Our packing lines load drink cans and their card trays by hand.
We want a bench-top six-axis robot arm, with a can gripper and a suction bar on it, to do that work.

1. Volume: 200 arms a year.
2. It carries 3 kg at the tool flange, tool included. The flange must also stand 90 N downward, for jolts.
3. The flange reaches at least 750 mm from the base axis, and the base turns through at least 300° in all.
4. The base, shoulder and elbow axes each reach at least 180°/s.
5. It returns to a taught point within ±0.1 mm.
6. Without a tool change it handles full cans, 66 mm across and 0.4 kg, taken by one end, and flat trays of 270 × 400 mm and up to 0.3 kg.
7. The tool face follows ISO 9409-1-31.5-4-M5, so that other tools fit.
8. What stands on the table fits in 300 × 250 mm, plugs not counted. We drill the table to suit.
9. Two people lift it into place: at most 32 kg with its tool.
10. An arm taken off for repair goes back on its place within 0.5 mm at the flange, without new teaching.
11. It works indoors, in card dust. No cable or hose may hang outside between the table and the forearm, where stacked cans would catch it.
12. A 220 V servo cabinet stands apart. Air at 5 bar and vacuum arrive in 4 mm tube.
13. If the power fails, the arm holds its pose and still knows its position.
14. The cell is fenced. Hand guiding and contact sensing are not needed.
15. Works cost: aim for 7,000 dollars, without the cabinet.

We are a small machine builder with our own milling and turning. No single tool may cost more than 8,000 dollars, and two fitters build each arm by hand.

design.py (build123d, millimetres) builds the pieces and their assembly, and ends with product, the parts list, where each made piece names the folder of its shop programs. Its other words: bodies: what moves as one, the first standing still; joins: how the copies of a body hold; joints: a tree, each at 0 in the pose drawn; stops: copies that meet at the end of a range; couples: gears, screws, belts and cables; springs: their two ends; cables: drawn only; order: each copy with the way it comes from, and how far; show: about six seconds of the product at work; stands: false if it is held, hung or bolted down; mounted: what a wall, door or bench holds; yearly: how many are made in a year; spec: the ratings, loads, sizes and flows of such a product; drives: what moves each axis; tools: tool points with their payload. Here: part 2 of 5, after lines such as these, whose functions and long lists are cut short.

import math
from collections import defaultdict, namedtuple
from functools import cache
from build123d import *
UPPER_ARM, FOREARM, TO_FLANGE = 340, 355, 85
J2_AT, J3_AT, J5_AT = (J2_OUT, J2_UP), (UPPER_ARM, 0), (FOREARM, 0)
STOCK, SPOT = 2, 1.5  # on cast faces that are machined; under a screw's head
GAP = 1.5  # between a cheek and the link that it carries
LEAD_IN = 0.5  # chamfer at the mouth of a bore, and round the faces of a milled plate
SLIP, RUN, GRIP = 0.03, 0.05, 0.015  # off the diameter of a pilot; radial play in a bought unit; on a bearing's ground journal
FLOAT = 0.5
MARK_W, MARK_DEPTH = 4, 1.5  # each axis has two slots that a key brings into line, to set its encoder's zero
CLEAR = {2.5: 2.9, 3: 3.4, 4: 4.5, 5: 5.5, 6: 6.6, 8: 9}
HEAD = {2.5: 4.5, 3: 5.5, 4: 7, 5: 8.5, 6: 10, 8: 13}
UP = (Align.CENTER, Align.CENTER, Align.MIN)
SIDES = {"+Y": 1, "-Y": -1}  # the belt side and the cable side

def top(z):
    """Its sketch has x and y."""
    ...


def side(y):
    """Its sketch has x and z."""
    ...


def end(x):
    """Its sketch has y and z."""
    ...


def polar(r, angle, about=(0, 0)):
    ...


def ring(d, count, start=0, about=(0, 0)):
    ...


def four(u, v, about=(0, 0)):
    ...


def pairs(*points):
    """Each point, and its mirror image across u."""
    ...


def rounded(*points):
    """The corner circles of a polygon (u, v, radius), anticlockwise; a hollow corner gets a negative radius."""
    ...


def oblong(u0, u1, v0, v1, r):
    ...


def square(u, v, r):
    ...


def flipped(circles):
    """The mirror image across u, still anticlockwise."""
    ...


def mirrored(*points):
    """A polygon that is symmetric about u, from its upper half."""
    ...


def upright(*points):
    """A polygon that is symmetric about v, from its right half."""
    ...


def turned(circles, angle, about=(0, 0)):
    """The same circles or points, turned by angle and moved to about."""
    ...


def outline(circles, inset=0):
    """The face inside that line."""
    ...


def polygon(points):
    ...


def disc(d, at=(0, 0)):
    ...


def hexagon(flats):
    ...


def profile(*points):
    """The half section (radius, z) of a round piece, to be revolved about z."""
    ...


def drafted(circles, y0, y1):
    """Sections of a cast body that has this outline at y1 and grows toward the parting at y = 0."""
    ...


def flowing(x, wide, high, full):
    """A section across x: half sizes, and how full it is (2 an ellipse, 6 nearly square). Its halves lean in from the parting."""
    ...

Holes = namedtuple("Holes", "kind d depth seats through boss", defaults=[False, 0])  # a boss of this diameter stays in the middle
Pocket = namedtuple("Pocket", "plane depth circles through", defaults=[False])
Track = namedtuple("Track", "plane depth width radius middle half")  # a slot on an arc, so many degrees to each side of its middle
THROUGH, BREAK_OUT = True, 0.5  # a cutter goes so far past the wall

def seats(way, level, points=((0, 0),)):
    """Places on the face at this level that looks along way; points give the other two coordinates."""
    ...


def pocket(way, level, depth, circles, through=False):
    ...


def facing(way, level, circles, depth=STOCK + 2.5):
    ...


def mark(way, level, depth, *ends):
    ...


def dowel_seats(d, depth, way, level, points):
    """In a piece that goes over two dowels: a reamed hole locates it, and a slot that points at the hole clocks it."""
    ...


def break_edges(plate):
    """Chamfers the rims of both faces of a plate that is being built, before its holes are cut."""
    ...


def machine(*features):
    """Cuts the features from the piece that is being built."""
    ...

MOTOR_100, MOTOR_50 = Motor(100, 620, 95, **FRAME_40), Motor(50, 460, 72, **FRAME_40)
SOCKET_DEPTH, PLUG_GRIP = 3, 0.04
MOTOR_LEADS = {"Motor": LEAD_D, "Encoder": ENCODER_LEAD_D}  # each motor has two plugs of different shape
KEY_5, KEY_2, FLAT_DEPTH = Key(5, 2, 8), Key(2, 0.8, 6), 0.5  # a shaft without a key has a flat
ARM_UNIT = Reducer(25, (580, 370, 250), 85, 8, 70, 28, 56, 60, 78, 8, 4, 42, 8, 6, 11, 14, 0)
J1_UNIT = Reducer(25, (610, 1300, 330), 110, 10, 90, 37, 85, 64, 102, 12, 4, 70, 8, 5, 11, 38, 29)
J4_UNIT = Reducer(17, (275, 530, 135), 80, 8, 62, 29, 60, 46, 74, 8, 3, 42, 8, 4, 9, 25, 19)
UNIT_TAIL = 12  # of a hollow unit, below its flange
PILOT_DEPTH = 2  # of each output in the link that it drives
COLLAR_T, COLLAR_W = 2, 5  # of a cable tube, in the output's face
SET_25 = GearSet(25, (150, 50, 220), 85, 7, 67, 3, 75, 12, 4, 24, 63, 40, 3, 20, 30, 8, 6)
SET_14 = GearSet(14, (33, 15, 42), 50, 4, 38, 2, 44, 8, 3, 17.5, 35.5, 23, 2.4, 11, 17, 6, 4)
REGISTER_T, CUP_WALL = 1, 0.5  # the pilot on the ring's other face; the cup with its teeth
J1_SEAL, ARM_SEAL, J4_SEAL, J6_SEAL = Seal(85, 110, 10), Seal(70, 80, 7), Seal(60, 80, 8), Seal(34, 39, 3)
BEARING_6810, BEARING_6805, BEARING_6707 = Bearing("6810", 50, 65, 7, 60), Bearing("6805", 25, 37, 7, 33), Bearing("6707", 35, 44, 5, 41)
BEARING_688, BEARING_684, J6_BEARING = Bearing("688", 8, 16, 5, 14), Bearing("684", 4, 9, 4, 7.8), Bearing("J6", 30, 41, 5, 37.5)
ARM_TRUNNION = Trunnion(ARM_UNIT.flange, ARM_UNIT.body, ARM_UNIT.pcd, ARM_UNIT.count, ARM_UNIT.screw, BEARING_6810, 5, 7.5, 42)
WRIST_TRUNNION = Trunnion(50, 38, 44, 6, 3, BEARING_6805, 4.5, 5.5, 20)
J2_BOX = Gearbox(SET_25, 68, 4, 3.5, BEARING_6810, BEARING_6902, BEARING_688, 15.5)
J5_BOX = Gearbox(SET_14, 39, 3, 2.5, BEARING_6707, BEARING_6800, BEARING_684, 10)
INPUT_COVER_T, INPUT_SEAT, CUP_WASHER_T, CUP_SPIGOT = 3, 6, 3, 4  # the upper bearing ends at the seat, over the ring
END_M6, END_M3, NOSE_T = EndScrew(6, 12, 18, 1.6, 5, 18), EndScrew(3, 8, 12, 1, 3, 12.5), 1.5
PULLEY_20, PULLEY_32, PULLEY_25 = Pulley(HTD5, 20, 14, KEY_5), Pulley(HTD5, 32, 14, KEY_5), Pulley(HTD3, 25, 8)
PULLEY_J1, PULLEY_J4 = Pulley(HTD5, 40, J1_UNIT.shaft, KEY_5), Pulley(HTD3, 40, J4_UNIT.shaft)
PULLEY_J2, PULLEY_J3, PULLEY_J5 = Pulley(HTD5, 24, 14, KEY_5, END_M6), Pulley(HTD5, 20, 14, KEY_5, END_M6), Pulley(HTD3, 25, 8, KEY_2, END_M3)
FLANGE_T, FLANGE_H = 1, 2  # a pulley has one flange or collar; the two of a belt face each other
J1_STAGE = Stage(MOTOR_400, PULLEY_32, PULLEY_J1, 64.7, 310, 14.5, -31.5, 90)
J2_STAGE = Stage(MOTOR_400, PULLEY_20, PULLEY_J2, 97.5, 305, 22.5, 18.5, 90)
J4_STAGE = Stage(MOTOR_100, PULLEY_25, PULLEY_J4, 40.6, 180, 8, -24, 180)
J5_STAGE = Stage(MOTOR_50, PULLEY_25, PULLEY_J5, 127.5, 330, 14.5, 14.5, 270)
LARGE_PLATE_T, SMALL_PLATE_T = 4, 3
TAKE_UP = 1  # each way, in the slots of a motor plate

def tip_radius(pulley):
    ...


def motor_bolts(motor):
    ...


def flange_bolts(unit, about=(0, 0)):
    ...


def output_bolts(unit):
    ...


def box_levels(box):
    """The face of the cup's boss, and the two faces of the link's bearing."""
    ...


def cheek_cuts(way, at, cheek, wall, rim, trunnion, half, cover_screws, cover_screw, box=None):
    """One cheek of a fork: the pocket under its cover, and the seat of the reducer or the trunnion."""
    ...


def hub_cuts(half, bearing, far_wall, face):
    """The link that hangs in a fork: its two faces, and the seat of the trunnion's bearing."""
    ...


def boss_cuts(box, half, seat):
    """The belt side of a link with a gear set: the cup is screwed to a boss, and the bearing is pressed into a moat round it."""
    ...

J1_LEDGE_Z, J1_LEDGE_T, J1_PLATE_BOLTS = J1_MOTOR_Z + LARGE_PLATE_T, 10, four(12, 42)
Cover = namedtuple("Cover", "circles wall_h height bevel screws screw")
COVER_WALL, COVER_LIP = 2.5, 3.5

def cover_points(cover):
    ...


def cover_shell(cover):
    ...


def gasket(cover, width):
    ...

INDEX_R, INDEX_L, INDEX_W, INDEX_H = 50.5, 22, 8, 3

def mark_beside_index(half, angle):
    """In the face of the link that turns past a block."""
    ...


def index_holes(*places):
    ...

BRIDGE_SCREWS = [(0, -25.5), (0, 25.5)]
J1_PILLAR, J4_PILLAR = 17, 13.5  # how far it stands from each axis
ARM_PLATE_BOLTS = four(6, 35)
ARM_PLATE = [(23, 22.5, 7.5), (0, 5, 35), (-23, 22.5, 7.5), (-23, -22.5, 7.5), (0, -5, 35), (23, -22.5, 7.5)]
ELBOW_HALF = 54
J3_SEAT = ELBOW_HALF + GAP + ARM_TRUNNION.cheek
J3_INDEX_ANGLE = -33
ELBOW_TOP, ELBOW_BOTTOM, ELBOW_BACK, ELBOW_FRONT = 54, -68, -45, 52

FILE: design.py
ELBOW_SIDE = rounded((ELBOW_BACK - STOCK, ELBOW_BOTTOM, 2), (41, ELBOW_BOTTOM, 8), (ELBOW_FRONT, -54, 8), (ELBOW_FRONT, ELBOW_TOP + 1.5, 5), (-25, ELBOW_TOP + 1.5, 10), (ELBOW_BACK - STOCK, 44, 3))
ELBOW_SECTION = upright((38, -73, 8), (ELBOW_HALF + STOCK, -55, 8), (ELBOW_HALF + STOCK, 41, 14), (34, 61, 8))
ELBOW_INSIDE = rounded((-50, -63, 1), (37, -63, 5), (45.5, -53, 5), (45.5, 47, 5), (-28, 47, 6), (-42, 39, 5), (-50, 39, 1))
NOSE_R, NOSE_X, J4_SEAT = INDEX_R, 82, 56
J4_MOTOR_X, J4_MOTOR_Z = 24, -J4_STAGE.centres
J4_PLATE_BOLTS = [(-27.5, -11), (27.5, -11)]
J4_PAD_W = 12
J4_PLATE = upright((34.5, -20, 5), (34.5, -4, 5), (20.5, -4, 3), (20.5, 20.5, 4), (7, 31.1, 3))
CAP_SCREWS, CAP_LIP = [(y, z) for y in (-42, 42) for z in (-56, 33)], 4
CAP_ROWS = [(ELBOW_BACK, 52, -67, 44.5), (-54, 50, -67, 39), (-75, 33, -65.5, 8)]  # x, half width, bottom, top
TOP_PLATE_X, TOP_PLATE_T, TOP_PLATE = 11.5, 1.5, square(36, 35, 2)
TOP_PLATE_SCREWS, LAMP_AT, LAMP_D = four(31.5, 31), (-23, 0), 16
J4_INDEXES = [Rot(a, 0, 0) * Pos(NOSE_X - 6, 0, NOSE_R) * Rot(0, 0, 90) for a in (-40, 40)]
ELBOW_WEB, ELBOW_FAR_WALL, J3_OUTPUT = 8, 11, J3_SEAT - ARM_UNIT.length
J4_MARK_Z = NOSE_R + 1.5
# The hard stop of J4: a pin in the flange runs in a track in the nose
J4_PIN_D, J4_PIN_L, J4_TRACK = 4, 12, Track(end(NOSE_X), 3.5, 5, 44, 0, 172.5)

ELBOW_CUTS = [
    *hub_cuts(ELBOW_HALF, BEARING_6810, ELBOW_FAR_WALL, oblong(-50, 56, -62, 48, 3)),
    Holes("bore", ARM_SEAL.outer, ARM_SEAL.width, seats("+Y", ELBOW_HALF)),
    Holes("bore", ARM_UNIT.body + 2, ELBOW_HALF - ARM_SEAL.width - J3_OUTPUT - PILOT_DEPTH, seats("+Y", ELBOW_HALF - ARM_SEAL.width)),
    Holes("bore", ARM_UNIT.output, PILOT_DEPTH, seats("+Y", J3_OUTPUT + PILOT_DEPTH)),
    Holes("drill", CLEAR[ARM_UNIT.out_screw], ELBOW_WEB, seats("+Y", J3_OUTPUT, output_bolts(ARM_UNIT)), THROUGH),
    Holes("spot", HEAD[ARM_UNIT.out_screw] + 1, SPOT, seats("-Y", J3_OUTPUT - ELBOW_WEB - SPOT, output_bolts(ARM_UNIT))),
    mark_beside_index(ELBOW_HALF, J3_INDEX_ANGLE),
    facing("+X", NOSE_X, square(54, 54, 30)),
    Holes("bore", J4_UNIT.flange, NOSE_X - J4_SEAT, seats("+X", NOSE_X)),
    Holes("bore", J4_UNIT.body, 10.5, seats("+X", J4_SEAT), THROUGH),
    Holes("tap", J4_UNIT.screw, 10.5, seats("+X", J4_SEAT, flange_bolts(J4_UNIT)), THROUGH),
    J4_TRACK,
    mark("+Z", J4_MARK_Z, MARK_DEPTH, (NOSE_X - 7, 0), (NOSE_X + 3, 0)),
    facing("-X", ELBOW_BACK, oblong(-58, 58, -72, 50, 3)),
    facing("-X", J4_MOTOR_X + SMALL_PLATE_T, oblong(-36.5, 36.5, -62.5, -42, 8), STOCK + 1),
    Holes("tap", 4, 8.5, seats("-X", J4_MOTOR_X + SMALL_PLATE_T, turned(J4_PLATE_BOLTS, 0, (0, J4_MOTOR_Z)))),
    Holes("tap", 3, 7, seats("-X", ELBOW_BACK, CAP_SCREWS)),
    facing("+Z", ELBOW_TOP, oblong(-40, 56, -46, 46, 3)),
    pocket("+Z", ELBOW_TOP, 7, oblong(-23, 38, -24, 24, 8), THROUGH),
    Holes("tap", 3, 8.5, seats("+Z", ELBOW_TOP, turned(TOP_PLATE_SCREWS, 0, (TOP_PLATE_X, 0))), THROUGH),
    index_holes(*J4_INDEXES),
    Holes("drill", 2, 3.5, [Plane((0, 48, 49), z_dir=(0, 20, 22)).location]),
    Holes("drill", 2, 4, seats("+X", ELBOW_FRONT + 1, [(26, -53)])),
]


@cache
def elbow_skin():
    with BuildPart() as skin:
        loft(drafted(ELBOW_SIDE, -ELBOW_HALF - 3, ELBOW_HALF + 3), ruled=True)
        extrude(end(-60) * outline(ELBOW_SECTION), 130, mode=Mode.INTERSECT)
        revolve(polygon([(46, 0), (NOSE_X + STOCK + 1, 0), (NOSE_X + STOCK - 0.5, NOSE_R), (ELBOW_FRONT + 14, NOSE_R), (ELBOW_FRONT - 1, NOSE_R + 3), (46, NOSE_R + 3)]), Axis.X)
        loft(drafted(oblong(ELBOW_FRONT, NOSE_X + 1, 45, J4_MARK_Z - 0.2, 1), -7, 7), ruled=True)  # rib with the zero mark of J4
    return skin.part


@cache
def elbow_room():
    web = J3_OUTPUT - ELBOW_WEB - SPOT
    with BuildPart() as room:
        extrude(side(0) * outline(ELBOW_INSIDE), 48, both=True)
        extrude(end(-60) * outline(upright((36, -66, 5), (50, -52, 5), (50, 38, 10), (32, 54, 5))), 130, mode=Mode.INTERSECT)
        for y0, y1, d in ((web, 60, 82), (43, 60, 88), (-60, ELBOW_FAR_WALL - ELBOW_HALF, 78)):  # hubs of J3
            extrude(side(y1) * disc(d), y1 - y0, mode=Mode.SUBTRACT)
        for y, z in CAP_SCREWS:
            extrude(end(-52) * outline([(y, z, 4.5), (1.3 * y, 1.2 * z, 9)]), 19, mode=Mode.SUBTRACT)
        for y, _ in J4_PLATE_BOLTS:  # pads for the motor plate, cored out toward the side walls
            extrude(end(J4_MOTOR_X + SMALL_PLATE_T - STOCK) * outline(oblong(y - J4_PAD_W / 2, y + J4_PAD_W / 2, -70, -46, 3)), 30, mode=Mode.SUBTRACT)
        extrude(side(ELBOW_HALF - 10) * disc(22), 30)  # lightens the web
    return room.part


def make_elbow():
    with BuildPart() as elbow:
        add(elbow_skin())
        add(elbow_room(), mode=Mode.SUBTRACT)
        machine(*ELBOW_CUTS)
    return elbow.part


def make_elbow_cap():
    def sections(wall):
        rows = CAP_ROWS[:-1] + [(CAP_ROWS[-1][0] + wall, *CAP_ROWS[-1][1:])]
        return [end(x) * outline(upright((half - 11, low, 7), (half, low + 11, 7), (half, high - 7, 6), (half - 9, high, 6)), wall * (1 if k else 1.2)) for k, (x, half, low, high) in enumerate(rows)]

    with BuildPart() as room:
        loft(sections(COVER_WALL), ruled=True)
        for y, z in CAP_SCREWS:
            extrude(end(-80) * outline([(y, z, 5), (1.3 * y, 1.2 * z, 9)]), 40, mode=Mode.SUBTRACT)
    with BuildPart() as cap:
        loft(sections(0), ruled=True)
        add(room.part, mode=Mode.SUBTRACT)
        for y, z in CAP_SCREWS:
            extrude(end(-80) * outline([(y, z, 3.3), (1.3 * y, 1.2 * z, 3.3)]), 80 + ELBOW_BACK - CAP_LIP, mode=Mode.SUBTRACT)
        machine(Holes("drill", CLEAR[3], CAP_LIP, seats("+X", ELBOW_BACK, CAP_SCREWS)))
    return cap.part


TOP_PLATE_HOLES = [(CLEAR[3], TOP_PLATE_SCREWS), (LAMP_D + 0.3, [LAMP_AT])]


def make_elbow_plate():
    with BuildPart() as plate:
        extrude(outline(TOP_PLATE), TOP_PLATE_T)
        machine(*[Holes("drill", d, TOP_PLATE_T, seats("+Z", TOP_PLATE_T, points)) for d, points in TOP_PLATE_HOLES])
    return plate.part


# ================================================================ Forearm: J4 flange, neck, fork and air hood
J4_FLANGE_D, J4_FLANGE_T, NECK_PILOT = 95, 9, 53
NECK_X, FORK_X = 92, 184
NECK_SEATS = (99, 175)  # of the screw heads at its two ends
NECK_PCD = 79
NECK_BOLTS, NECK_DOWEL = ring(NECK_PCD, 4, 45), [(0, -NECK_PCD / 2)]
FORK_BOLTS, FORK_DOWELS = four(44.5, 26.5), [(-48, 0), (48, 0)]
FORK_ROOT = (57, 37.5, 6)
NECK_ROWS = [(88, 47.5, 48, 2), (99, 47, 47.5, 2), (110, 43, 43.5, 2), (121, 37.5, 37.5, 2), (132, 34, 33.5, 2.1), (143, 36, 33, 2.4), (154, 43, 34, 3), (165, 51.5, 36, 4.2), (176, 56.5, 37.3, 5.6), (188, *FORK_ROOT)]
NECK_INSIDE = [(86, 23, 23.5, 2), (112, 25.5, 26, 2), (138, 28.5, 27.5, 2.1), (164, 35, 27, 2.4), (190, 38, 26.5, 3)]
NECK_SCALLOP = mirrored((130, 5, 3), (108, 8, 3), (NECK_SEATS[0], 8, 3))
FORK_SCALLOP = rounded((143, 42, 3), (155, 18, 3), (NECK_SEATS[1], 18, 3), (NECK_SEATS[1], 42, 3))
FORK_HIGH, FORK_TIP_R, FORK_RIM, FORK_WALL = 37, 31, 62, 5.5
WRIST_HALF = 45
FORK_STEP = [(305, FORK_TIP_R + 25, -25), (276, FORK_HIGH - 25, 25)]
FORK_SIDE = [(*J5_AT, FORK_TIP_R), *FORK_STEP, (FORK_X, FORK_HIGH - 2, 2), (FORK_X, 2 - FORK_HIGH, 2), *flipped(FORK_STEP)]
FORK_CHEEK = [(*J5_AT, FORK_TIP_R), *FORK_STEP, (222, FORK_HIGH - 24, 24), (222, 24 - FORK_HIGH, 24), *flipped(FORK_STEP)]
FORK_COVER = Cover(FORK_CHEEK, 9, 15.5, 5, [(FOREARM + FORK_TIP_R - FORK_WALL / 2, 0, 0), *[(x, s * (high - FORK_WALL / 2), s * 90) for x, high in ((345, FORK_TIP_R), (256, FORK_HIGH)) for s in (1, -1)]], 2.5)
FORK_GAP = mirrored((400, WRIST_HALF + GAP, 3), (286, WRIST_HALF + GAP, 6), (267, 24, 40))
J5_SEAT = WRIST_HALF + GAP + WRIST_TRUNNION.cheek
J5_MOTOR_AT = (FOREARM - J5_STAGE.centres, 0)
J5_PLATE_BOLTS = four(5, 25)
J5_BRIDGE_X = 266
J5_MARK_ANGLE = 54
# The hard stop of J5: a pin in the far cheek, under the trunnion's flange, runs in a track in the wrist
J5_PIN_D, J5_PIN_L, J5_TRACK = 5, 10, Track(side(-WRIST_HALF), 3.5, 6, 23.5, 180, 123)
J5_PLATE = mirrored((21, 20, 3), (10.5, 29.8, 4), (-10.5, 29.8, 4), (-21, 20, 3))
HOOD_ROWS = [(186, 38, 10, 4), (211, 43, 21, 3.5), (237, 46, 26, 3.2)]  # x, half width, height, fullness
HOOD_FRONT, HOOD_FRONT_T = HOOD_ROWS[-1][0], 6
HOOD_SCREWS = pairs((191, 31), (232, 41))
AIR_OUTLETS = [(y, FORK_HIGH + 6) for y in (-28, -9.5, 9.5, 28)]
DSUB_Z, DSUB_SCREWS, DSUB_HOLE = FORK_HIGH + 17.5, 25, square(9.5, 4.5, 2)  # IEC 60807-3 DE-9
HOOD_INSERTS = {(5, 6): AIR_OUTLETS, (3, 4): ring(DSUB_SCREWS, 2, 0, (0, DSUB_Z))}  # thread and length
ACCESSORY_HOLES, HOOD_VENT = pairs((244, 49), (203, 48), (198, 53)), (197, 20)

J4_FLANGE_CUTS = [
    Holes("drill", CLEAR[4], J4_FLANGE_T, seats("+Z", J4_FLANGE_T + PILOT_DEPTH, output_bolts(J4_UNIT)), THROUGH),
    Holes("tap", 6, J4_FLANGE_T, seats("+Z", J4_FLANGE_T, NECK_BOLTS), THROUGH),
    Holes("ream", 5, 6, seats("+Z", J4_FLANGE_T, NECK_DOWEL)),
    Holes("ream", J4_PIN_D, J4_FLANGE_T, seats("+Z", J4_FLANGE_T, [(J4_TRACK.radius, 0)]), THROUGH),
    Holes("tap", 4, J4_FLANGE_T, seats("+Z", J4_FLANGE_T + PILOT_DEPTH, [(0, -J4_PILLAR)]), THROUGH),
    mark("+Y", J4_FLANGE_D / 2, MARK_DEPTH, (0, -1), (0, J4_FLANGE_T + 1)),
]
NECK_CUTS = [
    facing("-X", NECK_X, square(51, 51, 30)),
    Holes("bore", NECK_PILOT, 8, seats("-X", NECK_X)),
    facing("+X", FORK_X, square(60, 41, 5)),
    *[Pocket(Plane(Vector(0, *polar(50, a)), (1, 0, 0), Vector(0, *polar(1, a))), 15.7, NECK_SCALLOP) for a in (45, 135, 225, 315)],
    *[pocket(way, s * 58, 19, notch) for way, s in SIDES.items() for notch in (FORK_SCALLOP, flipped(FORK_SCALLOP))],
    Holes("drill", CLEAR[6], NECK_SEATS[0] - NECK_X, seats("-X", NECK_X, NECK_BOLTS), THROUGH),
    Holes("ream", 5, 7, seats("-X", NECK_X, NECK_DOWEL)),
    Holes("drill", CLEAR[6], FORK_X - NECK_SEATS[1], seats("+X", FORK_X, FORK_BOLTS), THROUGH),
    Holes("ream", 5, 6, seats("+X", FORK_X, FORK_DOWELS)),
]
FORK_CUTS = [
    facing("-X", FORK_X, square(60, 41, 5)),
    Holes("tap", 6, 12.5, seats("-X", FORK_X, FORK_BOLTS)),
    *dowel_seats(5, 7, "-X", FORK_X, FORK_DOWELS),
    *[cut for way in SIDES for cut in cheek_cuts(way, J5_AT, FORK_CHEEK, FORK_WALL, FORK_RIM, WRIST_TRUNNION, WRIST_HALF, cover_points(FORK_COVER), FORK_COVER.screw, J5_BOX)],
    Holes("ream", J5_PIN_D, WRIST_TRUNNION.cheek, seats("-Y", -J5_SEAT, [polar(J5_TRACK.radius, J5_TRACK.middle, J5_AT)]), THROUGH),
    Holes("tap", 3, 6, seats("-Y", -J5_SEAT, turned(BRIDGE_SCREWS, 0, (J5_BRIDGE_X, 0)))),
    mark("+Y", FORK_RIM, FORK_RIM - WRIST_HALF - 1, *[polar(FORK_TIP_R + out, J5_MARK_ANGLE, J5_AT) for out in (0.5, 4)]),
    *[pocket(way, s * J5_SEAT, 6, turned(square(21.5, 20.6, 4), 0, J5_MOTOR_AT), THROUGH) for way, s in SIDES.items()],
    Holes("tap", 3, 6, seats("+Y", J5_SEAT, turned(J5_PLATE_BOLTS, 0, J5_MOTOR_AT)), THROUGH),
    facing("+Z", FORK_HIGH, oblong(172, 250, -57, 57, 8)),
    pocket("+Z", FORK_HIGH, 12, mirrored((226, 33, 4), (203, 33, 4), (191, 21, 4)), THROUGH),
    Holes("tap", 3, 5.5, seats("+Z", FORK_HIGH, HOOD_SCREWS + ACCESSORY_HOLES)),
]


def j4_flange_section():
    r, t, pilot, bore = J4_FLANGE_D / 2, J4_FLANGE_T, (NECK_PILOT - SLIP) / 2, J4_UNIT.hollow / 2
    out, c, top_z = J4_UNIT.output / 2, LEAD_IN, J4_FLANGE_T + PILOT_DEPTH
    return [(bore, PILOT_DEPTH), (out, PILOT_DEPTH), (out, c), (out + c, 0), (r - c, 0), (r, c), (r, t), (pilot, t), (pilot, top_z - c), (pilot - c, top_z), (bore + 1, top_z), (bore, top_z - 1)]


def make_j4_flange():
    with BuildPart() as flange:
        revolve(profile(*j4_flange_section()))
        machine(*J4_FLANGE_CUTS)
    return flange.part


@cache
def neck_skin():
    with BuildPart() as skin:
        loft([flowing(*row) for row in NECK_ROWS])
        loft(drafted(oblong(NECK_X - STOCK, FORK_X + STOCK, -70, 70, 2), -62, 62), ruled=True, mode=Mode.INTERSECT)
    return skin.part


@cache
def neck_room():
    with BuildPart() as room:
        loft([flowing(*row) for row in NECK_INSIDE])
    return room.part


def make_neck():
    with BuildPart() as neck:
        add(neck_skin())
        add(neck_room(), mode=Mode.SUBTRACT)
        machine(*NECK_CUTS)
    return neck.part


@cache
def fork_body():
    """With the gap for the wrist still closed; its root rounds off to the neck's section."""
    with BuildPart() as body:
        loft(drafted(FORK_SIDE, -FORK_RIM - STOCK, FORK_RIM + STOCK), ruled=True)
        loft([flowing(*row) for row in ((FORK_X - 4, 55.5, 36.5, 6), (228, 75, 49, 6), (400, 75, 49, 6))], ruled=True, mode=Mode.INTERSECT)
    return body.part


@cache
def fork_skin():
    with BuildPart() as skin:
        add(fork_body())
        loft(drafted(oblong(FORK_X + 2, 247, FORK_HIGH - 5, FORK_HIGH + 1.7, 1), -48, 48), ruled=True)  # pad for the hood
        extrude(top(-50) * outline(FORK_GAP), 100, mode=Mode.SUBTRACT)
    return skin.part


@cache
def fork_room():
    with BuildPart() as room:
        extrude(side(0) * outline(oblong(200, 261, -31, 31, 6)), 46, both=True)
        extrude(end(FORK_X - 5) * outline(square(38, 26, 12)), 26)
    return room.part


def make_fork():
    with BuildPart() as fork:
        add(fork_skin())
        add(fork_room(), mode=Mode.SUBTRACT)
        machine(*FORK_CUTS)
    return fork.part


@cache
def make_forearm_cover():
    return cover_shell(FORK_COVER)


@cache
def make_forearm_gasket():
    return gasket(FORK_COVER, FORK_WALL)


def make_air_hood():
    on_fork = Pos(0, 0, FORK_HIGH)
    with BuildPart() as room:
        rows = [(189, 35.5, 9, 4), (211, 40.5, 18.5, 3.5), (HOOD_FRONT - HOOD_FRONT_T, 43, 22.5, 3.3)]
        loft([on_fork * flowing(*row) for row in rows])
        for x, y in HOOD_SCREWS:
            extrude(top(0) * outline([(x, y, 4.8), (x, 1.4 * y, 4.8)]), 80, mode=Mode.SUBTRACT)
    with BuildPart() as hood:
        loft([on_fork * flowing(*row) for row in HOOD_ROWS])
        split(bisect_by=top(FORK_HIGH))
        add(room.part, mode=Mode.SUBTRACT)
        for x, y in HOOD_SCREWS[2:]:
            extrude(top(FORK_HIGH + COVER_LIP) * outline([(x, y, 3.2), (x, 1.4 * y, 3.2)]), 40, mode=Mode.SUBTRACT)
        machine(Holes("spot", 6.5, 20, seats("+Z", FORK_HIGH + COVER_LIP + 20, HOOD_SCREWS[:2])), Holes("drill", 2.5, 20, seats("+Z", FORK_HIGH + 20, [HOOD_VENT])))
        machine(Holes("drill", CLEAR[3], COVER_LIP, seats("-Z", FORK_HIGH, HOOD_SCREWS)), pocket("+X", HOOD_FRONT, HOOD_FRONT_T, turned(DSUB_HOLE, 0, (0, DSUB_Z))))
        machine(*[Holes("drill", d + 1, HOOD_FRONT_T, seats("+X", HOOD_FRONT, points)) for (d, _), points in HOOD_INSERTS.items()])
    return hood.part


# ================================================================ Wrist
WRIST_R, WRIST_BACK, WRIST_CAP_X = 29, -28, -40
WRIST_SIDE = [(0, 0, WRIST_R), (WRIST_BACK - 1, WRIST_R - 1, 1), (WRIST_BACK - 1, 1 - WRIST_R, 1)]
WRIST_NOSE_X, WRIST_NOSE, WRIST_FRONT_WALL = 42, 27, 6
WRIST_WEB_Y, WRIST_FAR_WALL = 23, 10
J6_MOTOR_X = WRIST_NOSE_X - WRIST_FRONT_WALL
WRIST_CAP_SCREWS, WRIST_CAP_LIP = four(39.5, 21), 5
TOOL_FLANGE_D, TOOL_FLANGE_T, TOOL_RECESS, TOOL_RECESS_DEPTH, TOOL_PCD = 40, 10.5, 20, 6, 31.5  # ISO 9409-1-31.5-4-M5
TOOL_BOLTS, TOOL_DOWEL = ring(TOOL_PCD, 4, 45), [(0, TOOL_PCD / 2)]

# The gear set of J6 is screwed to the nose. A housing over it holds a crossed roller bearing, whose rings are clamped
# by a retainer and by a disc between the cup and the tool flange. The outer ring stands proud of the housing and centres
# the retainer, which bears on it alone and carries a lip seal that runs on the flange's shoulder
J6_RING_X = WRIST_NOSE_X + SET_14.ring_t
J6_CUP_X, J6_DISC_D, J6_DISC_T = J6_RING_X + SET_14.reach, 34, 2
J6_BEARING_X, J6_PROUD = J6_CUP_X + J6_DISC_T, 1
RETAINER_X, RETAINER_T, RETAINER_GAP = J6_BEARING_X + J6_BEARING.width, 3.5, 0.2
HOUSING_D, HOUSING_L, HOUSING_FOOT, HOUSING_FOOT_T = 51, RETAINER_X - J6_PROUD - WRIST_NOSE_X, square(WRIST_NOSE, WRIST_NOSE, 9), 10
HOUSING_BOLTS, RETAINER_SCREWS = ring(59, 4, 45), ring(46, 6)

WRIST_CUTS = [
    *hub_cuts(WRIST_HALF, BEARING_6805, WRIST_FAR_WALL, square(33, 33, 3)),
    *boss_cuts(J5_BOX, WRIST_HALF, J5_SEAT),
    J5_TRACK,
    mark("+Y", WRIST_HALF, 8, *[polar(WRIST_R + out, J5_MARK_ANGLE) for out in (0.5, 4)]),
    facing("-X", WRIST_BACK, square(50, 33, 3)),
    pocket("-X", 0, J6_MOTOR_X, square(22, 22, 6.5)),
    Holes("tap", 3, 6.5, seats("-X", WRIST_BACK, WRIST_CAP_SCREWS)),
    facing("+X", WRIST_NOSE_X, square(30, 30, 5)),
    Holes("bore", SET_14.pilot, 2 * REGISTER_T, seats("+X", WRIST_NOSE_X)),
    Holes("bore", MOTOR_50.pilot, WRIST_FRONT_WALL - 2 * REGISTER_T, seats("+X", WRIST_NOSE_X - 2 * REGISTER_T), THROUGH),
    Holes("tap", 3, WRIST_FRONT_WALL, seats("+X", WRIST_NOSE_X, motor_bolts(MOTOR_50)), THROUGH),
    Holes("tap", SET_14.screw, 7, seats("+X", WRIST_NOSE_X, flange_bolts(SET_14))),
    Holes("tap", 4, 7, seats("+X", WRIST_NOSE_X, HOUSING_BOLTS)),
]
HOUSING_CUTS = [
    Holes("drill", CLEAR[4], HOUSING_FOOT_T, seats("-Z", 0, HOUSING_BOLTS), THROUGH),
    Holes("tap", 2.5, 7.5, seats("+Z", HOUSING_L, RETAINER_SCREWS)),
]
RETAINER_HOLES = Holes("drill", CLEAR[2.5], RETAINER_T + J6_PROUD - RETAINER_GAP, seats("+Z", RETAINER_T, RETAINER_SCREWS), THROUGH)
RETAINER_MARK = mark("+Z", RETAINER_T, MARK_DEPTH, (0, -HOUSING_D / 2), (0, -HOUSING_D / 2 - 3))
TOOL_FLANGE_CUTS = [
    Holes("tap", 5, 7.5, seats("+Z", 0, TOOL_BOLTS)),
    Holes("ream", 5, 6, seats("+Z", 0, TOOL_DOWEL)),
    mark("+Z", 0, TOOL_FLANGE_T + 0.5, (0, -TOOL_FLANGE_D / 2 - 1), (0, -TOOL_FLANGE_D / 2 - 4)),
    Holes("tap", SET_14.out_screw, 8, seats("-Z", J6_BEARING_X - TO_FLANGE, output_bolts(SET_14))),
]


@cache
def wrist_skin():
    with BuildPart() as skin:
        loft([flowing(x, WRIST_NOSE, WRIST_NOSE + 0.5, 6) for x in (0, WRIST_NOSE_X + 5)], ruled=True)
        loft(drafted(oblong(-10, WRIST_NOSE_X + 1.5, -40, 40, 2), -30, 30), ruled=True, mode=Mode.INTERSECT)
        loft(drafted(WRIST_SIDE, -WRIST_HALF - STOCK, WRIST_HALF + STOCK), ruled=True)
    return skin.part


@cache
def wrist_room():
    with BuildPart() as room:
        extrude(side(WRIST_WEB_Y) * outline([(0, 0, 23), (-32, 22, 1), (-32, -22, 1)]), WRIST_WEB_Y + WRIST_HALF - WRIST_FAR_WALL)
        extrude(end(0) * outline(square(20, 20, 6)), J6_MOTOR_X - STOCK)
    return room.part


def make_wrist_body():
    with BuildPart() as wrist:
        add(wrist_skin())
        add(wrist_room(), mode=Mode.SUBTRACT)
        machine(*WRIST_CUTS)
    return wrist.part


def make_wrist_cap():
    bonnet = mirrored((WRIST_BACK + 6, WRIST_R + 0.5, 3), (WRIST_CAP_X, WRIST_R + 0.5, 10))
    with BuildPart() as cap:
        extrude(side(0) * outline(bonnet), WRIST_HALF, both=True)
        split(bisect_by=end(WRIST_BACK), keep=Keep.BOTTOM)
        extrude(side(0) * outline(bonnet, COVER_WALL), 34, both=True, mode=Mode.SUBTRACT)
        for y in (-WRIST_HALF + COVER_WALL, 34):  # hollows between the screws
            extrude(end(WRIST_CAP_X + COVER_WALL) * outline(oblong(y, y + WRIST_HALF - 34 - COVER_WALL, -15, 15, 1)), 12, mode=Mode.SUBTRACT)
        machine(Holes("drill", CLEAR[3], WRIST_CAP_LIP, seats("+X", WRIST_BACK, WRIST_CAP_SCREWS)), Holes("spot", 6.5, WRIST_BACK - WRIST_CAP_X - WRIST_CAP_LIP, seats("-X", WRIST_CAP_X, WRIST_CAP_SCREWS)))
    return cap.part


def housing_section():
    """As it is turned, with the foot still round."""
    r, foot, ring_r, seat, inner, c = HOUSING_D / 2, 35, SET_14.flange / 2, J6_BEARING.outer / 2, J6_BEARING.shoulder / 2, LEAD_IN
    heads, floor, t, length = SET_14.ring_t + SET_14.screw + 0.5, J6_BEARING_X - WRIST_NOSE_X, HOUSING_FOOT_T, HOUSING_L
    outside = [(foot, 0), (foot, t), (r, t), (r, length)]
    return outside + [(seat + 0.3, length), (seat, length - 0.3), (seat, floor), (inner, floor), (inner, heads), (ring_r, heads), (ring_r, c), (ring_r + c, 0)]


def make_j6_housing():
    with BuildPart() as housing:
        revolve(profile(*housing_section()))
        extrude(outline(HOUSING_FOOT), HOUSING_L, mode=Mode.INTERSECT)
        machine(*HOUSING_CUTS)
    return housing.part


def retainer_section():
    """z = 0 lies on the bearing's outer ring."""
    r, recess, lip, bore, t, c = HOUSING_D / 2, J6_BEARING.outer / 2, J6_BEARING.shoulder / 2, J6_SEAL.outer / 2, RETAINER_T, 0.3
    back, floor = RETAINER_GAP - J6_PROUD, t - J6_SEAL.width
    outside = [(r - c, back), (r, back + c), (r, t - c), (r - c, t)]
    return outside + [(bore + c, t), (bore, t - c), (bore, floor), (lip, floor), (lip, 0), (recess, 0), (recess, back + c), (recess + c, back)]


def make_j6_retainer():
    """Its notch is the zero mark of J6."""
    with BuildPart() as retainer:
        revolve(profile(*retainer_section()))
        machine(RETAINER_HOLES, RETAINER_MARK)
    return retainer.part


def make_j6_clamp_disc():
    with BuildPart() as clamp:
        extrude(disc(J6_DISC_D) - disc(SET_14.bore - 0.5), J6_DISC_T)
        machine(*J6_DISC_CUTS)
    return clamp.part


J6_DISC_CUTS = [Holes("ream", SET_14.bore, J6_DISC_T, seats("+Z", J6_DISC_T), THROUGH), Holes("drill", CLEAR[SET_14.out_screw], J6_DISC_T, seats("+Z", J6_DISC_T, output_bolts(SET_14)), THROUGH)]


def tool_flange_section():
    r, t, recess, journal, bore, c = (TOOL_FLANGE_D - SLIP) / 2, TOOL_FLANGE_T, TOOL_RECESS / 2, (J6_BEARING.bore + GRIP) / 2, SET_14.bore / 2, LEAD_IN
    tip, shoulder, floor, track = J6_BEARING_X - TO_FLANGE, RETAINER_X - TO_FLANGE, -TOOL_RECESS_DEPTH, J6_SEAL.inner / 2
    back = [(0, tip + 3), (bore, tip + 3), (bore, tip + c), (bore + c, tip), (journal - c, tip), (journal, tip + c), (journal, shoulder), (track - 0.3, shoulder), (track, shoulder + 0.3), (track, -t)]
    return back + [(r - c, -t), (r, c - t), (r, -c), (r - c, 0), (recess + c, 0), (recess, -c), (recess, floor), (0, floor)]


def make_tool_flange():
    with BuildPart() as flange:
        revolve(profile(*tool_flange_section()))
        machine(*TOOL_FLANGE_CUTS)
    return flange.part


# ================================================================ Made drive parts
def pulley_cuts(pulley):
    """The recess for the end screw; or the set screw's hole in the collar, over the key or the flat."""
    b, r = pulley.belting, tip_radius(pulley) + FLANGE_H
    if pulley.end:
        return [Holes("spot", pulley.end.washer + 1, pulley.end.recess, seats("-Z", -FLANGE_T))]
    return [Holes("tap", b.grub, r - pulley.bore / 2 + BREAK_OUT, seats("+X", r, [(0, -b.collar / 2)]), THROUGH)]


def keyway_top(pulley):
    return pulley.bore / 2 + pulley.key.height + 0.2


def pulley_ends(pulley):
    """The teeth begin at z = 0, on the flange or the collar."""
    b = pulley.belting
    return (-FLANGE_T, b.face + NOSE_T) if pulley.end else (-b.collar, b.face)


def pulley_section(pulley):
    face, r, bore, (low, high), c = pulley.belting.face, tip_radius(pulley), pulley.bore / 2, pulley_ends(pulley), LEAD_IN
    back = [(bore, low)] if pulley.end else [(bore, low + c), (bore + c, low)]
    nose = [(pulley.end.nose / 2, z) for z in (face, high)] if pulley.end else []
    return [*back, (r + FLANGE_H, low), (r + FLANGE_H, 0), (r, 0), (r, face), *nose, (bore + c, high), (bore, high - c)]


def groove_circles(pulley):
    """One groove, on the x axis: a tip, the root and the next tip. The flanks flare between them."""
    b, r = pulley.belting, tip_radius(pulley)
    angle = math.degrees(math.asin((b.root + b.tip + 0.05) / (r - b.tip)))
    return [(*polar(r - b.tip, -angle), b.tip), (r - b.depth + b.root, 0, -b.root), (*polar(r - b.tip, angle), b.tip)]


@cache
def toothed(pulley):
    b, (low, high) = pulley.belting, pulley_ends(pulley)
    teeth = [circle for k in range(pulley.teeth) for circle in turned(groove_circles(pulley), (k + 0.5) * 360 / pulley.teeth)]
    with BuildPart() as wheel:
        revolve(profile(*pulley_section(pulley)))
        root = disc(2 * (tip_radius(pulley) - b.depth) - 1)
        extrude(disc(2 * tip_radius(pulley) + 2) - root, b.face, dir=(0, 0, 1), mode=Mode.SUBTRACT)
        extrude(outline(teeth) - root, b.face, dir=(0, 0, 1))
        if pulley.key:
            with Locations((0, 0, low)):
                Box(keyway_top(pulley), pulley.key.width, high - low, align=(Align.MIN, Align.CENTER, Align.MIN), mode=Mode.SUBTRACT)
        machine(*pulley_cuts(pulley))
    return wheel.part


def make_pulley_20t():
    return toothed(PULLEY_20)


def make_pulley_25t():
    return toothed(PULLEY_25)


def make_pulley_32t():
    return toothed(PULLEY_32)


def make_j1_pulley():
    return toothed(PULLEY_J1)


def make_j2_pulley():
    return toothed(PULLEY_J2)


def make_j3_pulley():
    return toothed(PULLEY_J3)


def make_j4_pulley():
    return toothed(PULLEY_J4)


def make_j5_pulley():
    return toothed(PULLEY_J5)


# Outline, thickness, belt stage, places of the slots, their screw, the way in which they run, and the place of a pillar
MotorPlate = namedtuple("MotorPlate", "circles t stage slots screw along pillar", defaults=[None])
J1_MOTOR_PLATE = MotorPlate(mirrored((52.5, 6, 3), (31, 31, 6), (20, 33, 3), (20, 49.5, 7), (-20, 49.5, 7), (-20, 33, 3), (-31, 31, 6)), LARGE_PLATE_T, J1_STAGE, J1_PLATE_BOLTS, 5, 0, (J1_STAGE.centres - J1_PILLAR, 0))
ARM_MOTOR_PLATE = MotorPlate(ARM_PLATE, LARGE_PLATE_T, J2_STAGE, ARM_PLATE_BOLTS, 4, 0)
J4_MOTOR_PLATE = MotorPlate(J4_PLATE, SMALL_PLATE_T, J4_STAGE, J4_PLATE_BOLTS, 4, 90, (0, J4_STAGE.centres - J4_PILLAR))
J5_MOTOR_PLATE = MotorPlate(J5_PLATE, SMALL_PLATE_T, J5_STAGE, J5_PLATE_BOLTS, 3, 0)


def plate_slots(plate):
    r = CLEAR[plate.screw] / 2
    return [turned([(-TAKE_UP, 0, r), (TAKE_UP, 0, r)], plate.along, at) for at in plate.slots]


def plate_cuts(plate):
    motor = plate.stage.motor
    pillar = [Holes("tap", 4, plate.t, seats("+Z", plate.t, [plate.pillar]), THROUGH)] if plate.pillar else []
    return [Holes("tap", motor.screw, plate.t, seats("+Z", plate.t, turned(motor_bolts(motor), plate.stage.turn)), THROUGH), *pillar]


def slotted(plate):
    with BuildPart() as sheet:
        extrude(outline(plate.circles), plate.t)
        extrude([disc(plate.stage.motor.pilot + 0.2), *map(outline, plate_slots(plate))], plate.t, dir=(0, 0, 1), mode=Mode.SUBTRACT)
        machine(*plate_cuts(plate))
    return sheet.part


def make_j1_motor_plate():
    return slotted(J1_MOTOR_PLATE)


def make_arm_motor_plate():
    return slotted(ARM_MOTOR_PLATE)


def make_j4_motor_plate():
    return slotted(J4_MOTOR_PLATE)


def make_j5_motor_plate():
    return slotted(J5_MOTOR_PLATE)


def trunnion_section(t, stock=0):
    """From the journal's tip up the outside, and down the bore; stock is left on the journal for grinding."""
    flange, pilot, shoulder, journal, bore = t.flange / 2, (t.body - SLIP) / 2, t.bearing.bore / 2 + 1.5, (t.bearing.bore + GRIP) / 2 + stock, t.bore / 2
    c, step, tip = LEAD_IN, -t.cheek - GAP, -t.cheek - GAP - t.bearing.width
    outside = [(journal - c, tip), (journal, tip + c), (journal, step), (shoulder, step), (shoulder, -t.cheek), (pilot - c, -t.cheek), (pilot, c - t.cheek), (pilot, 0), (flange, 0), (flange, t.flange_t - c), (flange - c, t.flange_t)]
    return outside + [(bore + 2, t.flange_t), (bore, t.flange_t - 2), (bore, tip + 1), (bore + 1, tip)]


def trunnion_cuts(t):
    return [Holes("drill", CLEAR[t.screw], t.flange_t, seats("+Z", t.flange_t, flange_bolts(t)), THROUGH)]


def hollow_pin(t):
    with BuildPart() as pin:
        revolve(profile(*trunnion_section(t)))
        machine(*trunnion_cuts(t))
    return pin.part


def make_arm_trunnion():
    return hollow_pin(ARM_TRUNNION)


def make_wrist_trunnion():
    return hollow_pin(WRIST_TRUNNION)


def sleeve_section(box):
    """From the journal up the outside, and down the bore."""
    g, t, (face, upper, lower), c = box.gears, box.flange_t, box_levels(box), LEAD_IN
    flange, outer, journal, pilot, inner, hole = g.flange / 2 - 0.1, (box.sleeve - SLIP) / 2, (box.main.bore - GRIP) / 2, g.pilot / 2, g.cup / 2 + 0.75, g.boss / 2 + 1
    shoulder, seat, floor = box.main.bore / 2 + 1.25, t - g.pilot_t - 0.2, face + g.boss_t - 1
    outside = [(journal - c, lower), (journal, lower + c), (journal, upper), (shoulder, upper), (shoulder, upper + 1), (outer - c, upper + 1), (outer, upper + 1 + c), (outer, 0), (flange, 0), (flange, t - c), (flange - c, t)]
    return outside + [(pilot + c, t), (pilot, t - c), (pilot, seat), (inner, seat), (inner, floor), (hole, floor), (hole, lower + c), (hole + c, lower)]


def input_cover_section(box):
    """z = 0 lies on the ring."""
    g, b, t, c = box.gears, box.upper, INPUT_COVER_T, 0.3
    r, register, boss, floor, high = (g.pcd + HEAD[g.screw]) / 2, g.pilot / 2, b.outer / 2 + 4, REGISTER_T + 0.2, INPUT_SEAT + 1
    outside = [(r, 0), (r, t), (boss, t), (boss, high - c), (boss - c, high)]
    return outside + [(b.shoulder / 2 + c, high), (b.shoulder / 2, high - c), (b.shoulder / 2, INPUT_SEAT), (b.outer / 2, INPUT_SEAT), (b.outer / 2, floor + c), (b.outer / 2 + c, floor), (register, floor), (register, c), (register + c, 0)]


def cup_washer_section(box):
    """z = 0 lies on the cup's floor. Its spigot centres the cup on the link, and its bore takes the lower bearing and its shim.
    It bears on the cup's boss alone, and is bevelled clear of the diaphragm."""
    g, b, t, c = box.gears, box.lower, CUP_WASHER_T, 0.3
    r, spigot, tip, floor = (g.out_pcd + HEAD[g.out_screw]) / 2 + 0.5, (g.bore - SLIP) / 2, -g.boss_t - CUP_SPIGOT, CUP_WASHER_T - b.width - FLOAT
    outside = [(spigot - c, tip), (spigot, tip + c), (spigot, 0), (g.boss / 2, 0), (r, r - g.boss / 2), (r, t - c), (r - c, t)]
    return outside + [(b.outer / 2 + c, t), (b.outer / 2, t - c), (b.outer / 2, floor), (b.shoulder / 2, floor), (b.shoulder / 2, tip)]


def ring_holes(box, t):
    return Holes("drill", CLEAR[box.gears.screw], t, seats("+Z", t, flange_bolts(box.gears)), THROUGH)


def cup_holes(g, level, t):
    return Holes("drill", CLEAR[g.out_screw], t, seats("+Z", level, output_bolts(g)), THROUGH)


def drilled_round(section, holes):
    with BuildPart() as piece:
        revolve(profile(*section))
        machine(holes)
    return piece.part


def make_j2_sleeve():
    return drilled_round(sleeve_section(J2_BOX), ring_holes(J2_BOX, J2_BOX.flange_t))


def make_j5_sleeve():
    return drilled_round(sleeve_section(J5_BOX), ring_holes(J5_BOX, J5_BOX.flange_t))


def make_j2_input_cover():
    return drilled_round(input_cover_section(J2_BOX), ring_holes(J2_BOX, INPUT_COVER_T))


def make_j5_input_cover():
    return drilled_round(input_cover_section(J5_BOX), ring_holes(J5_BOX, INPUT_COVER_T))


def make_j2_cup_washer():
    return drilled_round(cup_washer_section(J2_BOX), cup_holes(SET_25, CUP_WASHER_T, CUP_WASHER_T))


def make_wrist_cup_washer():
    return drilled_round(cup_washer_section(J5_BOX), cup_holes(SET_14, CUP_WASHER_T, CUP_WASHER_T))


J1_TUBE_L, J4_TUBE_L, TUBE_WALL = 70, 57, 0.8
COLLAR_PLAY = 0.05  # so that the link seats on the output alone


def tube_section(unit, length):
    """Its collar slips into the recess of the output, where the link shuts it in; the tube keeps the loom off the fast hollow shaft."""
    outer, collar = unit.hollow / 2 - 0.3, unit.hollow / 2 + COLLAR_W - SLIP / 2
    bore = outer - TUBE_WALL
    return [(outer, -length), (outer, -COLLAR_T), (collar - 0.3, -COLLAR_T), (collar, 0.3 - COLLAR_T), (collar, -COLLAR_PLAY), (bore + 1, -COLLAR_PLAY), (bore, -1 - COLLAR_PLAY), (bore, 0.8 - length), (bore + 0.3, -length)]


def cable_tube(unit, length):
    with BuildPart() as tube:
        revolve(profile(*tube_section(unit, length)))
    return tube.part


def make_j1_cable_tube():
    return cable_tube(J1_UNIT, J1_TUBE_L)


def make_j4_cable_tube():
    return cable_tube(J4_UNIT, J4_TUBE_L)


# ================================================================ The double tool
# Its arms lie on two faces of a six-sided pyramid. A face's frame has x down the slope from the apex, and z out of the face.
HUB_APEX, HUB_FLATS, HUB_PILOT, HUB_L, HUB_SEAT = -35, 90, 7, 15, 10
HUB_FACES = [Pos(0, 0, HUB_APEX) * Rot(0, 0, 90 - a) * Rot(0, -45, 0) * Rot(180, 0, 0) for a in (0, 120)]
HUB_SCREWS = pairs((55, 7.5))
ARM_T, ARM_W, ARM_START = 8, 25, 46
POST_END, BAR_T, BAR, CUP_PITCH = 104, 6, square(100, 12.5, 1), 154
BAR_SCREWS, BAR_STEMS = [(-7, 0), (7, 0)], [(-CUP_PITCH / 2, 0), (CUP_PITCH / 2, 0)]
BRACKET_FOOT, GRIPPER_X, GRIPPER_L, GRIPPER_HALF, GRIPPER_Z, GRIPPER_T = 72, 77, 34, 15, 2, 24
GRIPPER_SCREWS = [(-10, -5.5), (10, -5.5)]
BRACKET, BRACKET_STEP = oblong(ARM_START, GRIPPER_X, -GRIPPER_HALF, GRIPPER_HALF, 1.5), oblong(ARM_START - 3, BRACKET_FOOT, -23, 23, 7)
BRACKET_LOW, BRACKET_HIGH = GRIPPER_Z - GRIPPER_T / 2, GRIPPER_Z + GRIPPER_T / 2
RAIL_T, SLIDER_T, SLIDER_Y, STROKE = 5, 5, (6, 19), 5
FINGER_X, FINGER_T, FINGER_W, FINGER_Y, FINGER_END = GRIPPER_X + GRIPPER_L + RAIL_T + SLIDER_T, 6, 10, 47, 173
FINGER = rounded((FINGER_X, SLIDER_Y[0], 1), (FINGER_X + FINGER_T, SLIDER_Y[0], 1), (FINGER_X + FINGER_T, FINGER_Y - FINGER_T, 3.5), (FINGER_END, FINGER_Y - FINGER_T, 1), (FINGER_END, FINGER_Y, 1), (FINGER_X, FINGER_Y, 1))
FINGER_SCREWS = [(9.5, 0), (15.5, 0)]
CAN_R, PAD_T, PAD_ANGLE, JAW_T, JAW_W, JAW_X = 33, 1.5, 84, 4.5, 13, 166.5
JAW_SCREWS = [(0, JAW_W / 2 - 3), (0, JAW_W / 2 + 3)]
JAW_BACK = CAN_R + PAD_T + JAW_T
JAW_SIDE = mirrored((JAW_BACK, 9, 8), (30.5, 23.5, 1), (20, 23.5, 1))

HUB_CUTS = [
    Holes("bore", TOOL_FLANGE_D, HUB_PILOT, seats("-Z", -HUB_PILOT)),
    Holes("bore", 44, HUB_L - HUB_SEAT, seats("+Z", HUB_L)),
    Holes("drill", CLEAR[5], HUB_SEAT, seats("-Z", 0, TOOL_BOLTS), THROUGH),
    Holes("ream", 5, 6, seats("-Z", 0, TOOL_DOWEL)),
    Holes("tap", 4, 9.2, [face * Pos(*p) for face in HUB_FACES for p in HUB_SCREWS]),
]
ARM_HOLES = Holes("drill", CLEAR[4], ARM_T, seats("+Z", ARM_T, HUB_SCREWS), THROUGH)
POST = oblong(ARM_START, POST_END, -ARM_W / 2, ARM_W / 2, 1)
POST_CUTS = [ARM_HOLES, Holes("tap", 4, 11.5, seats("+X", POST_END, turned(BAR_SCREWS, 0, (0, ARM_T / 2))))]
BAR_CUTS = [Holes("drill", CLEAR[4], BAR_T, seats("+Z", BAR_T, BAR_SCREWS), THROUGH), Holes("drill", 10.5, BAR_T, seats("+Z", BAR_T, BAR_STEMS), THROUGH)]
BRACKET_CUTS = [
    pocket("+Z", BRACKET_HIGH, BRACKET_HIGH - ARM_T, BRACKET_STEP),
    pocket("-Z", BRACKET_LOW, -BRACKET_LOW, BRACKET_STEP),
    ARM_HOLES,
    Holes("drill", CLEAR[4], GRIPPER_X - BRACKET_FOOT, seats("+X", GRIPPER_X, GRIPPER_SCREWS), THROUGH),
]
FINGER_CUTS = [
    Holes("drill", CLEAR[3], FINGER_T, seats("-X", FINGER_X, FINGER_SCREWS), THROUGH),
    Holes("drill", CLEAR[3], FINGER_T, seats("+Y", FINGER_Y, [(JAW_X - JAW_W / 2 + z, 0) for _, z in JAW_SCREWS]), THROUGH),
]
JAW_CUTS = [Holes("tap", 3, JAW_T + 0.2, seats("+X", JAW_BACK, JAW_SCREWS), THROUGH)]


def make_tool_hub():
    """z runs along J6, from the flange's face."""
    levels = [(-HUB_PILOT, 2 * (-HUB_PILOT - HUB_APEX)), (HUB_FLATS / 2 + HUB_APEX, HUB_FLATS), (HUB_L, HUB_FLATS)]
    with BuildPart() as hub:
        loft([top(z) * Rot(0, 0, 30) * hexagon(flats) for z, flats in levels], ruled=True)
        machine(*HUB_CUTS)
    return hub.part


def make_suction_post():
    with BuildPart() as post:
        extrude(outline(POST), ARM_T)
        break_edges(post)
        machine(*POST_CUTS)
    return post.part


def make_crossbar():
    with BuildPart() as bar:
        extrude(outline(BAR), BAR_T)
        break_edges(bar)
        machine(*BAR_CUTS)
    return bar.part


def make_gripper_bracket():
    with BuildPart() as bracket:
        extrude(top(BRACKET_LOW) * outline(BRACKET), GRIPPER_T)
        machine(*BRACKET_CUTS)
    return bracket.part


def make_finger():
    with BuildPart() as finger:
        extrude(outline(FINGER), FINGER_W / 2, both=True)
        break_edges(finger)
        machine(*FINGER_CUTS)
    return finger.part


def make_can_jaw():
    """z is the axis of the can."""
    with BuildPart() as jaw:
        extrude(outline(JAW_SIDE), JAW_W)
        Cylinder(CAN_R + PAD_T, JAW_W, align=UP, mode=Mode.SUBTRACT)
        machine(*JAW_CUTS)
    return jaw.part


def make_jaw_pad():
    with BuildPart() as pad:
        revolve(Rot(0, 0, -PAD_ANGLE / 2) * profile((CAN_R, 0), (CAN_R + PAD_T, 0), (CAN_R + PAD_T, JAW_W), (CAN_R, JAW_W)), revolution_arc=PAD_ANGLE)
    return pad.part


# ================================================================ Bought parts
def lathed(*points):
    with BuildPart() as part:
        revolve(profile(*points))
    return part.part


def drive_feature(d, key, z0, z1):
    """On a shaft that is being built: its key, or its flat, toward +x."""
    if key:
        r = key.width / 2
        extrude(end(d / 2 - 1) * outline([(0, z0 + r, r), (0, z1 - r, r)]), key.height + 1)
    else:
        extrude(end(d / 2 - FLAT_DEPTH) * polygon(four(d, (z1 - z0) / 2, (0, (z0 + z1) / 2))), d, mode=Mode.SUBTRACT)


def motor_section(m):
    """The corners are cut away for the screws."""
    corner = (m.pcd - HEAD[m.screw] - 1) / math.sqrt(2) - m.size / 2
    return mirrored((m.size / 2, corner, 2), (corner, m.size / 2, 2), (-corner, m.size / 2, 2), (-m.size / 2, corner, 2))


def rotor_steps(m):
    """(radius, from, to): journal, magnets, journal, brake disc, journal and code disc. The flange's face is z = 0."""
    brake, cap, r = m.brake + m.cap - m.length, m.cap - m.length, m.shaft / 2
    return [(r + 1, m.pilot_t - 1, -m.flange), (m.size / 4, -m.flange, brake + 5), (r + 1, brake + 5, brake - 5), (m.size / 2 - 7, brake - 5, brake - 8), (r - 1, brake - 8, cap - 3), (m.step - SOCKET_DEPTH - 1, cap - 3, cap - 5)]


def rotor_room(m):
    return [Pos(0, 0, z1 - RUN) * Solid.make_cylinder(r + RUN, z0 - z1 + 2 * RUN) for r, z0, z1 in [(m.shaft / 2, m.shaft_l, 0), *rotor_steps(m)]]


def lead_places(m):
    """Where the power lead and the encoder lead lie along the motor's side, and their radii."""
    return {kind: (m.size / 2 + d / 2, way * (m.plug - 1), d / 2) for way, (kind, d) in zip((-1, 1), MOTOR_LEADS.items())}


def plug_place(m, kind):
    """On the step of the rear cap. The plug is angled: its lead leaves along -x, toward the motor's flange."""
    return Pos(m.step, lead_places(m)[kind][1], m.cap / 2 - m.length) * Rot(0, 90, 0)


def plug_half(m, kind):
    """The power plug is square and the encoder plug long and flat, so that neither enters the other's socket."""
    return (m.plug / 2, m.plug / 2) if kind == "Motor" else (m.plug / 2 + 1, 0.3 * m.plug)


def plug_section(m, kind, more=0):
    """One corner is keyed."""
    u, v = (half + more / 2 for half in plug_half(m, kind))
    return polygon([(u, -v), (u, v - 2), (u - 2, v), (-u, v), (-u, -v)])


def motor_hoop(m):
    """A tie round the brake takes the pull and twist of both leads off their plugs."""
    first = 0 if m.size == 60 else 1  # on the small frame the leads lift it off both near corners
    return [*lead_places(m).values(), *motor_section(m)[first:-1]]


@cache
def make_motor_stator(m):
    with BuildPart() as stator:
        extrude(outline(square(m.size / 2, m.size / 2, m.corner)), -m.flange)
        extrude(outline(motor_section(m)), m.brake + m.cap - m.length)
        Cylinder((m.pilot - SLIP) / 2, m.pilot_t, align=UP)
        add(rotor_room(m), mode=Mode.SUBTRACT)
        machine(Holes("drill", CLEAR[m.screw], m.flange, seats("+Z", 0, motor_bolts(m))))
    return stator.part


def make_motor_brake(m):
    with BuildPart() as brake:
        extrude(top(m.cap - m.length) * outline(motor_section(m)), m.brake)
        add(rotor_room(m), mode=Mode.SUBTRACT)
    return brake.part


def make_motor_encoder(m):
    with BuildPart() as cap:
        extrude(top(-m.length) * outline(motor_section(m)), m.cap)
        split(bisect_by=end(m.step), keep=Keep.BOTTOM)
        add(rotor_room(m), mode=Mode.SUBTRACT)
        extrude([plug_place(m, kind) * plug_section(m, kind) for kind in MOTOR_LEADS], SOCKET_DEPTH, dir=(-1, 0, 0), mode=Mode.SUBTRACT)
    return cap.part


def make_motor_rotor(m):
    r, steps = m.shaft / 2, rotor_steps(m)
    with BuildPart() as rotor:
        revolve(profile((0, m.shaft_l), (r - LEAD_IN, m.shaft_l), (r, m.shaft_l - LEAD_IN), (r, steps[0][1]), *[(r, z) for r, z0, z1 in steps for z in (z0, z1)], (0, steps[-1][2])))
        drive_feature(m.shaft, *((KEY_5, 5, m.shaft_l - 1) if m.size == 60 else (None, 3.5, m.shaft_l + 1)))
    return rotor.part


def make_motor_plug(m, kind):
    with BuildPart() as plug:
        extrude(top(-SOCKET_DEPTH) * plug_section(m, kind, PLUG_GRIP), SOCKET_DEPTH + m.size / 2 - m.step + MOTOR_LEADS[kind] + 0.5, dir=(0, 0, 1))
    return plug.part


def unit_levels(u):
    """The back of the output's hub, the middle of the crossed rollers, and their half height."""
    hub = 0.6 if u.hollow else u.out_depth + 1.5 - u.length
    return hub, (hub + (u.flange_t if u.hollow else 3.5 - u.length)) / 2, 3


@cache
def make_circular_spline(u):
    """The fixed part: toothed ring, outer race and input bearing."""
    (hub, race, v), f, b, o, cup, s = unit_levels(u), (u.flange - 0.2) / 2, (u.body - SLIP) / 2, u.output / 2 + RUN, u.cup / 2 + RUN, u.shaft / 2 + RUN
    if u.hollow:
        section = [(s, -UNIT_TAIL), (b - LEAD_IN, -UNIT_TAIL), (b, LEAD_IN - UNIT_TAIL), (b, 0), (f, 0), (f, u.flange_t), (o, u.flange_t), (o, race + v), (o + v, race), (o, race - v), (o, hub - RUN), (cup, hub - RUN), (cup, -9), (s, -9)]
    else:
        boss, low, t = u.shaft + 1, 3.5 - u.length, u.flange_t
        section = [(o, low), (b - LEAD_IN, low), (b, low + LEAD_IN), (b, 0), (f, 0), (f, t), (boss, t), (boss, t + 2), (s, t + 2), (s, t - 2), (cup, t - 2), (cup, hub - RUN), (o, hub - RUN), (o, race + v), (o + v, race), (o, race - v)]
    with BuildPart() as spline:
        revolve(profile(*section))
        machine(Holes("drill", CLEAR[u.screw], u.flange_t, seats("+Z", u.flange_t, flange_bolts(u))))
    return spline.part


def output_holes(u):
    return Holes("tap", u.out_screw, u.out_depth, seats("+Z", u.length, output_bolts(u)) if u.hollow else seats("-Z", -u.length, output_bolts(u)), THROUGH)


@cache
def make_flexspline(u):
    """The thin cup, with the inner race and the output flange."""
    (hub, race, v), o, cup, c = unit_levels(u), (u.output - SLIP) / 2, u.cup / 2, LEAD_IN
    if u.hollow:
        s, bore, face = u.shaft / 2 + RUN, u.hollow / 2, u.length
        collar = bore + COLLAR_W
        section = [(cup, -8), (cup, hub), (o, hub), (o, race - v), (o + v, race), (o, race + v), (o, face - c), (o - c, face), (collar, face), (collar, face - COLLAR_T), (bore, face - COLLAR_T), (bore, face - 5), (s, face - 5), (s, hub), (cup - 0.8, hub), (cup - 0.8, -8)]
    else:
        face = -u.length
        section = [(0, face), (o - c, face), (o, face + c), (o, race - v), (o + v, race), (o, race + v), (o, hub), (cup, hub), (cup, u.flange_t - 3), (cup - 0.8, u.flange_t - 3), (cup - 0.8, hub + 0.8), (0, hub + 0.8)]
    with BuildPart() as flexspline:
        revolve(profile(*section))
        machine(output_holes(u))
    return flexspline.part


def shaft_end(stage):
    """The shoulder and the tip of a solid input shaft; the tip stays short of the washer."""
    pulley = stage.large
    return stage.level - NOSE_T, stage.level + pulley.belting.face + FLANGE_T - pulley.end.recess - 0.3


def end_hole(stage):
    screw = stage.large.end
    return Holes("tap", screw.d, screw.length, seats("+Z", shaft_end(stage)[1]), THROUGH)


def key_place(stage):
    """On the floor of a solid input shaft's keyway, with x along the shaft."""
    pulley = stage.large
    return Plane((pulley.bore / 2 + pulley.key.height - pulley.key.width, 0, shaft_end(stage)[0]), (0, 0, 1), (1, 0, 0)).location


def key_face(key, more=0):
    r = key.width / 2
    return outline([(r, 0, r), (key.length - r + more, 0, r)])


def make_key(key):
    with BuildPart() as bar:
        extrude(key_face(key, -0.1), key.width)
    return bar.part


def keyed_shaft(stage, section, shoulder):
    """A wave generator on its solid input shaft, from its section up to the pulley's seat. The keyway runs out at the tip."""
    s, tip, key = stage.large.bore / 2, shaft_end(stage)[1], stage.large.key
    with BuildPart() as generator:
        revolve(profile(*section, (s, shoulder), (s, tip - 0.3), (s - 0.3, tip), (0, tip)))
        extrude(key_place(stage) * key_face(key, key.width), key.width, dir=(1, 0, 0), mode=Mode.SUBTRACT)
        machine(end_hole(stage))
    return generator.part
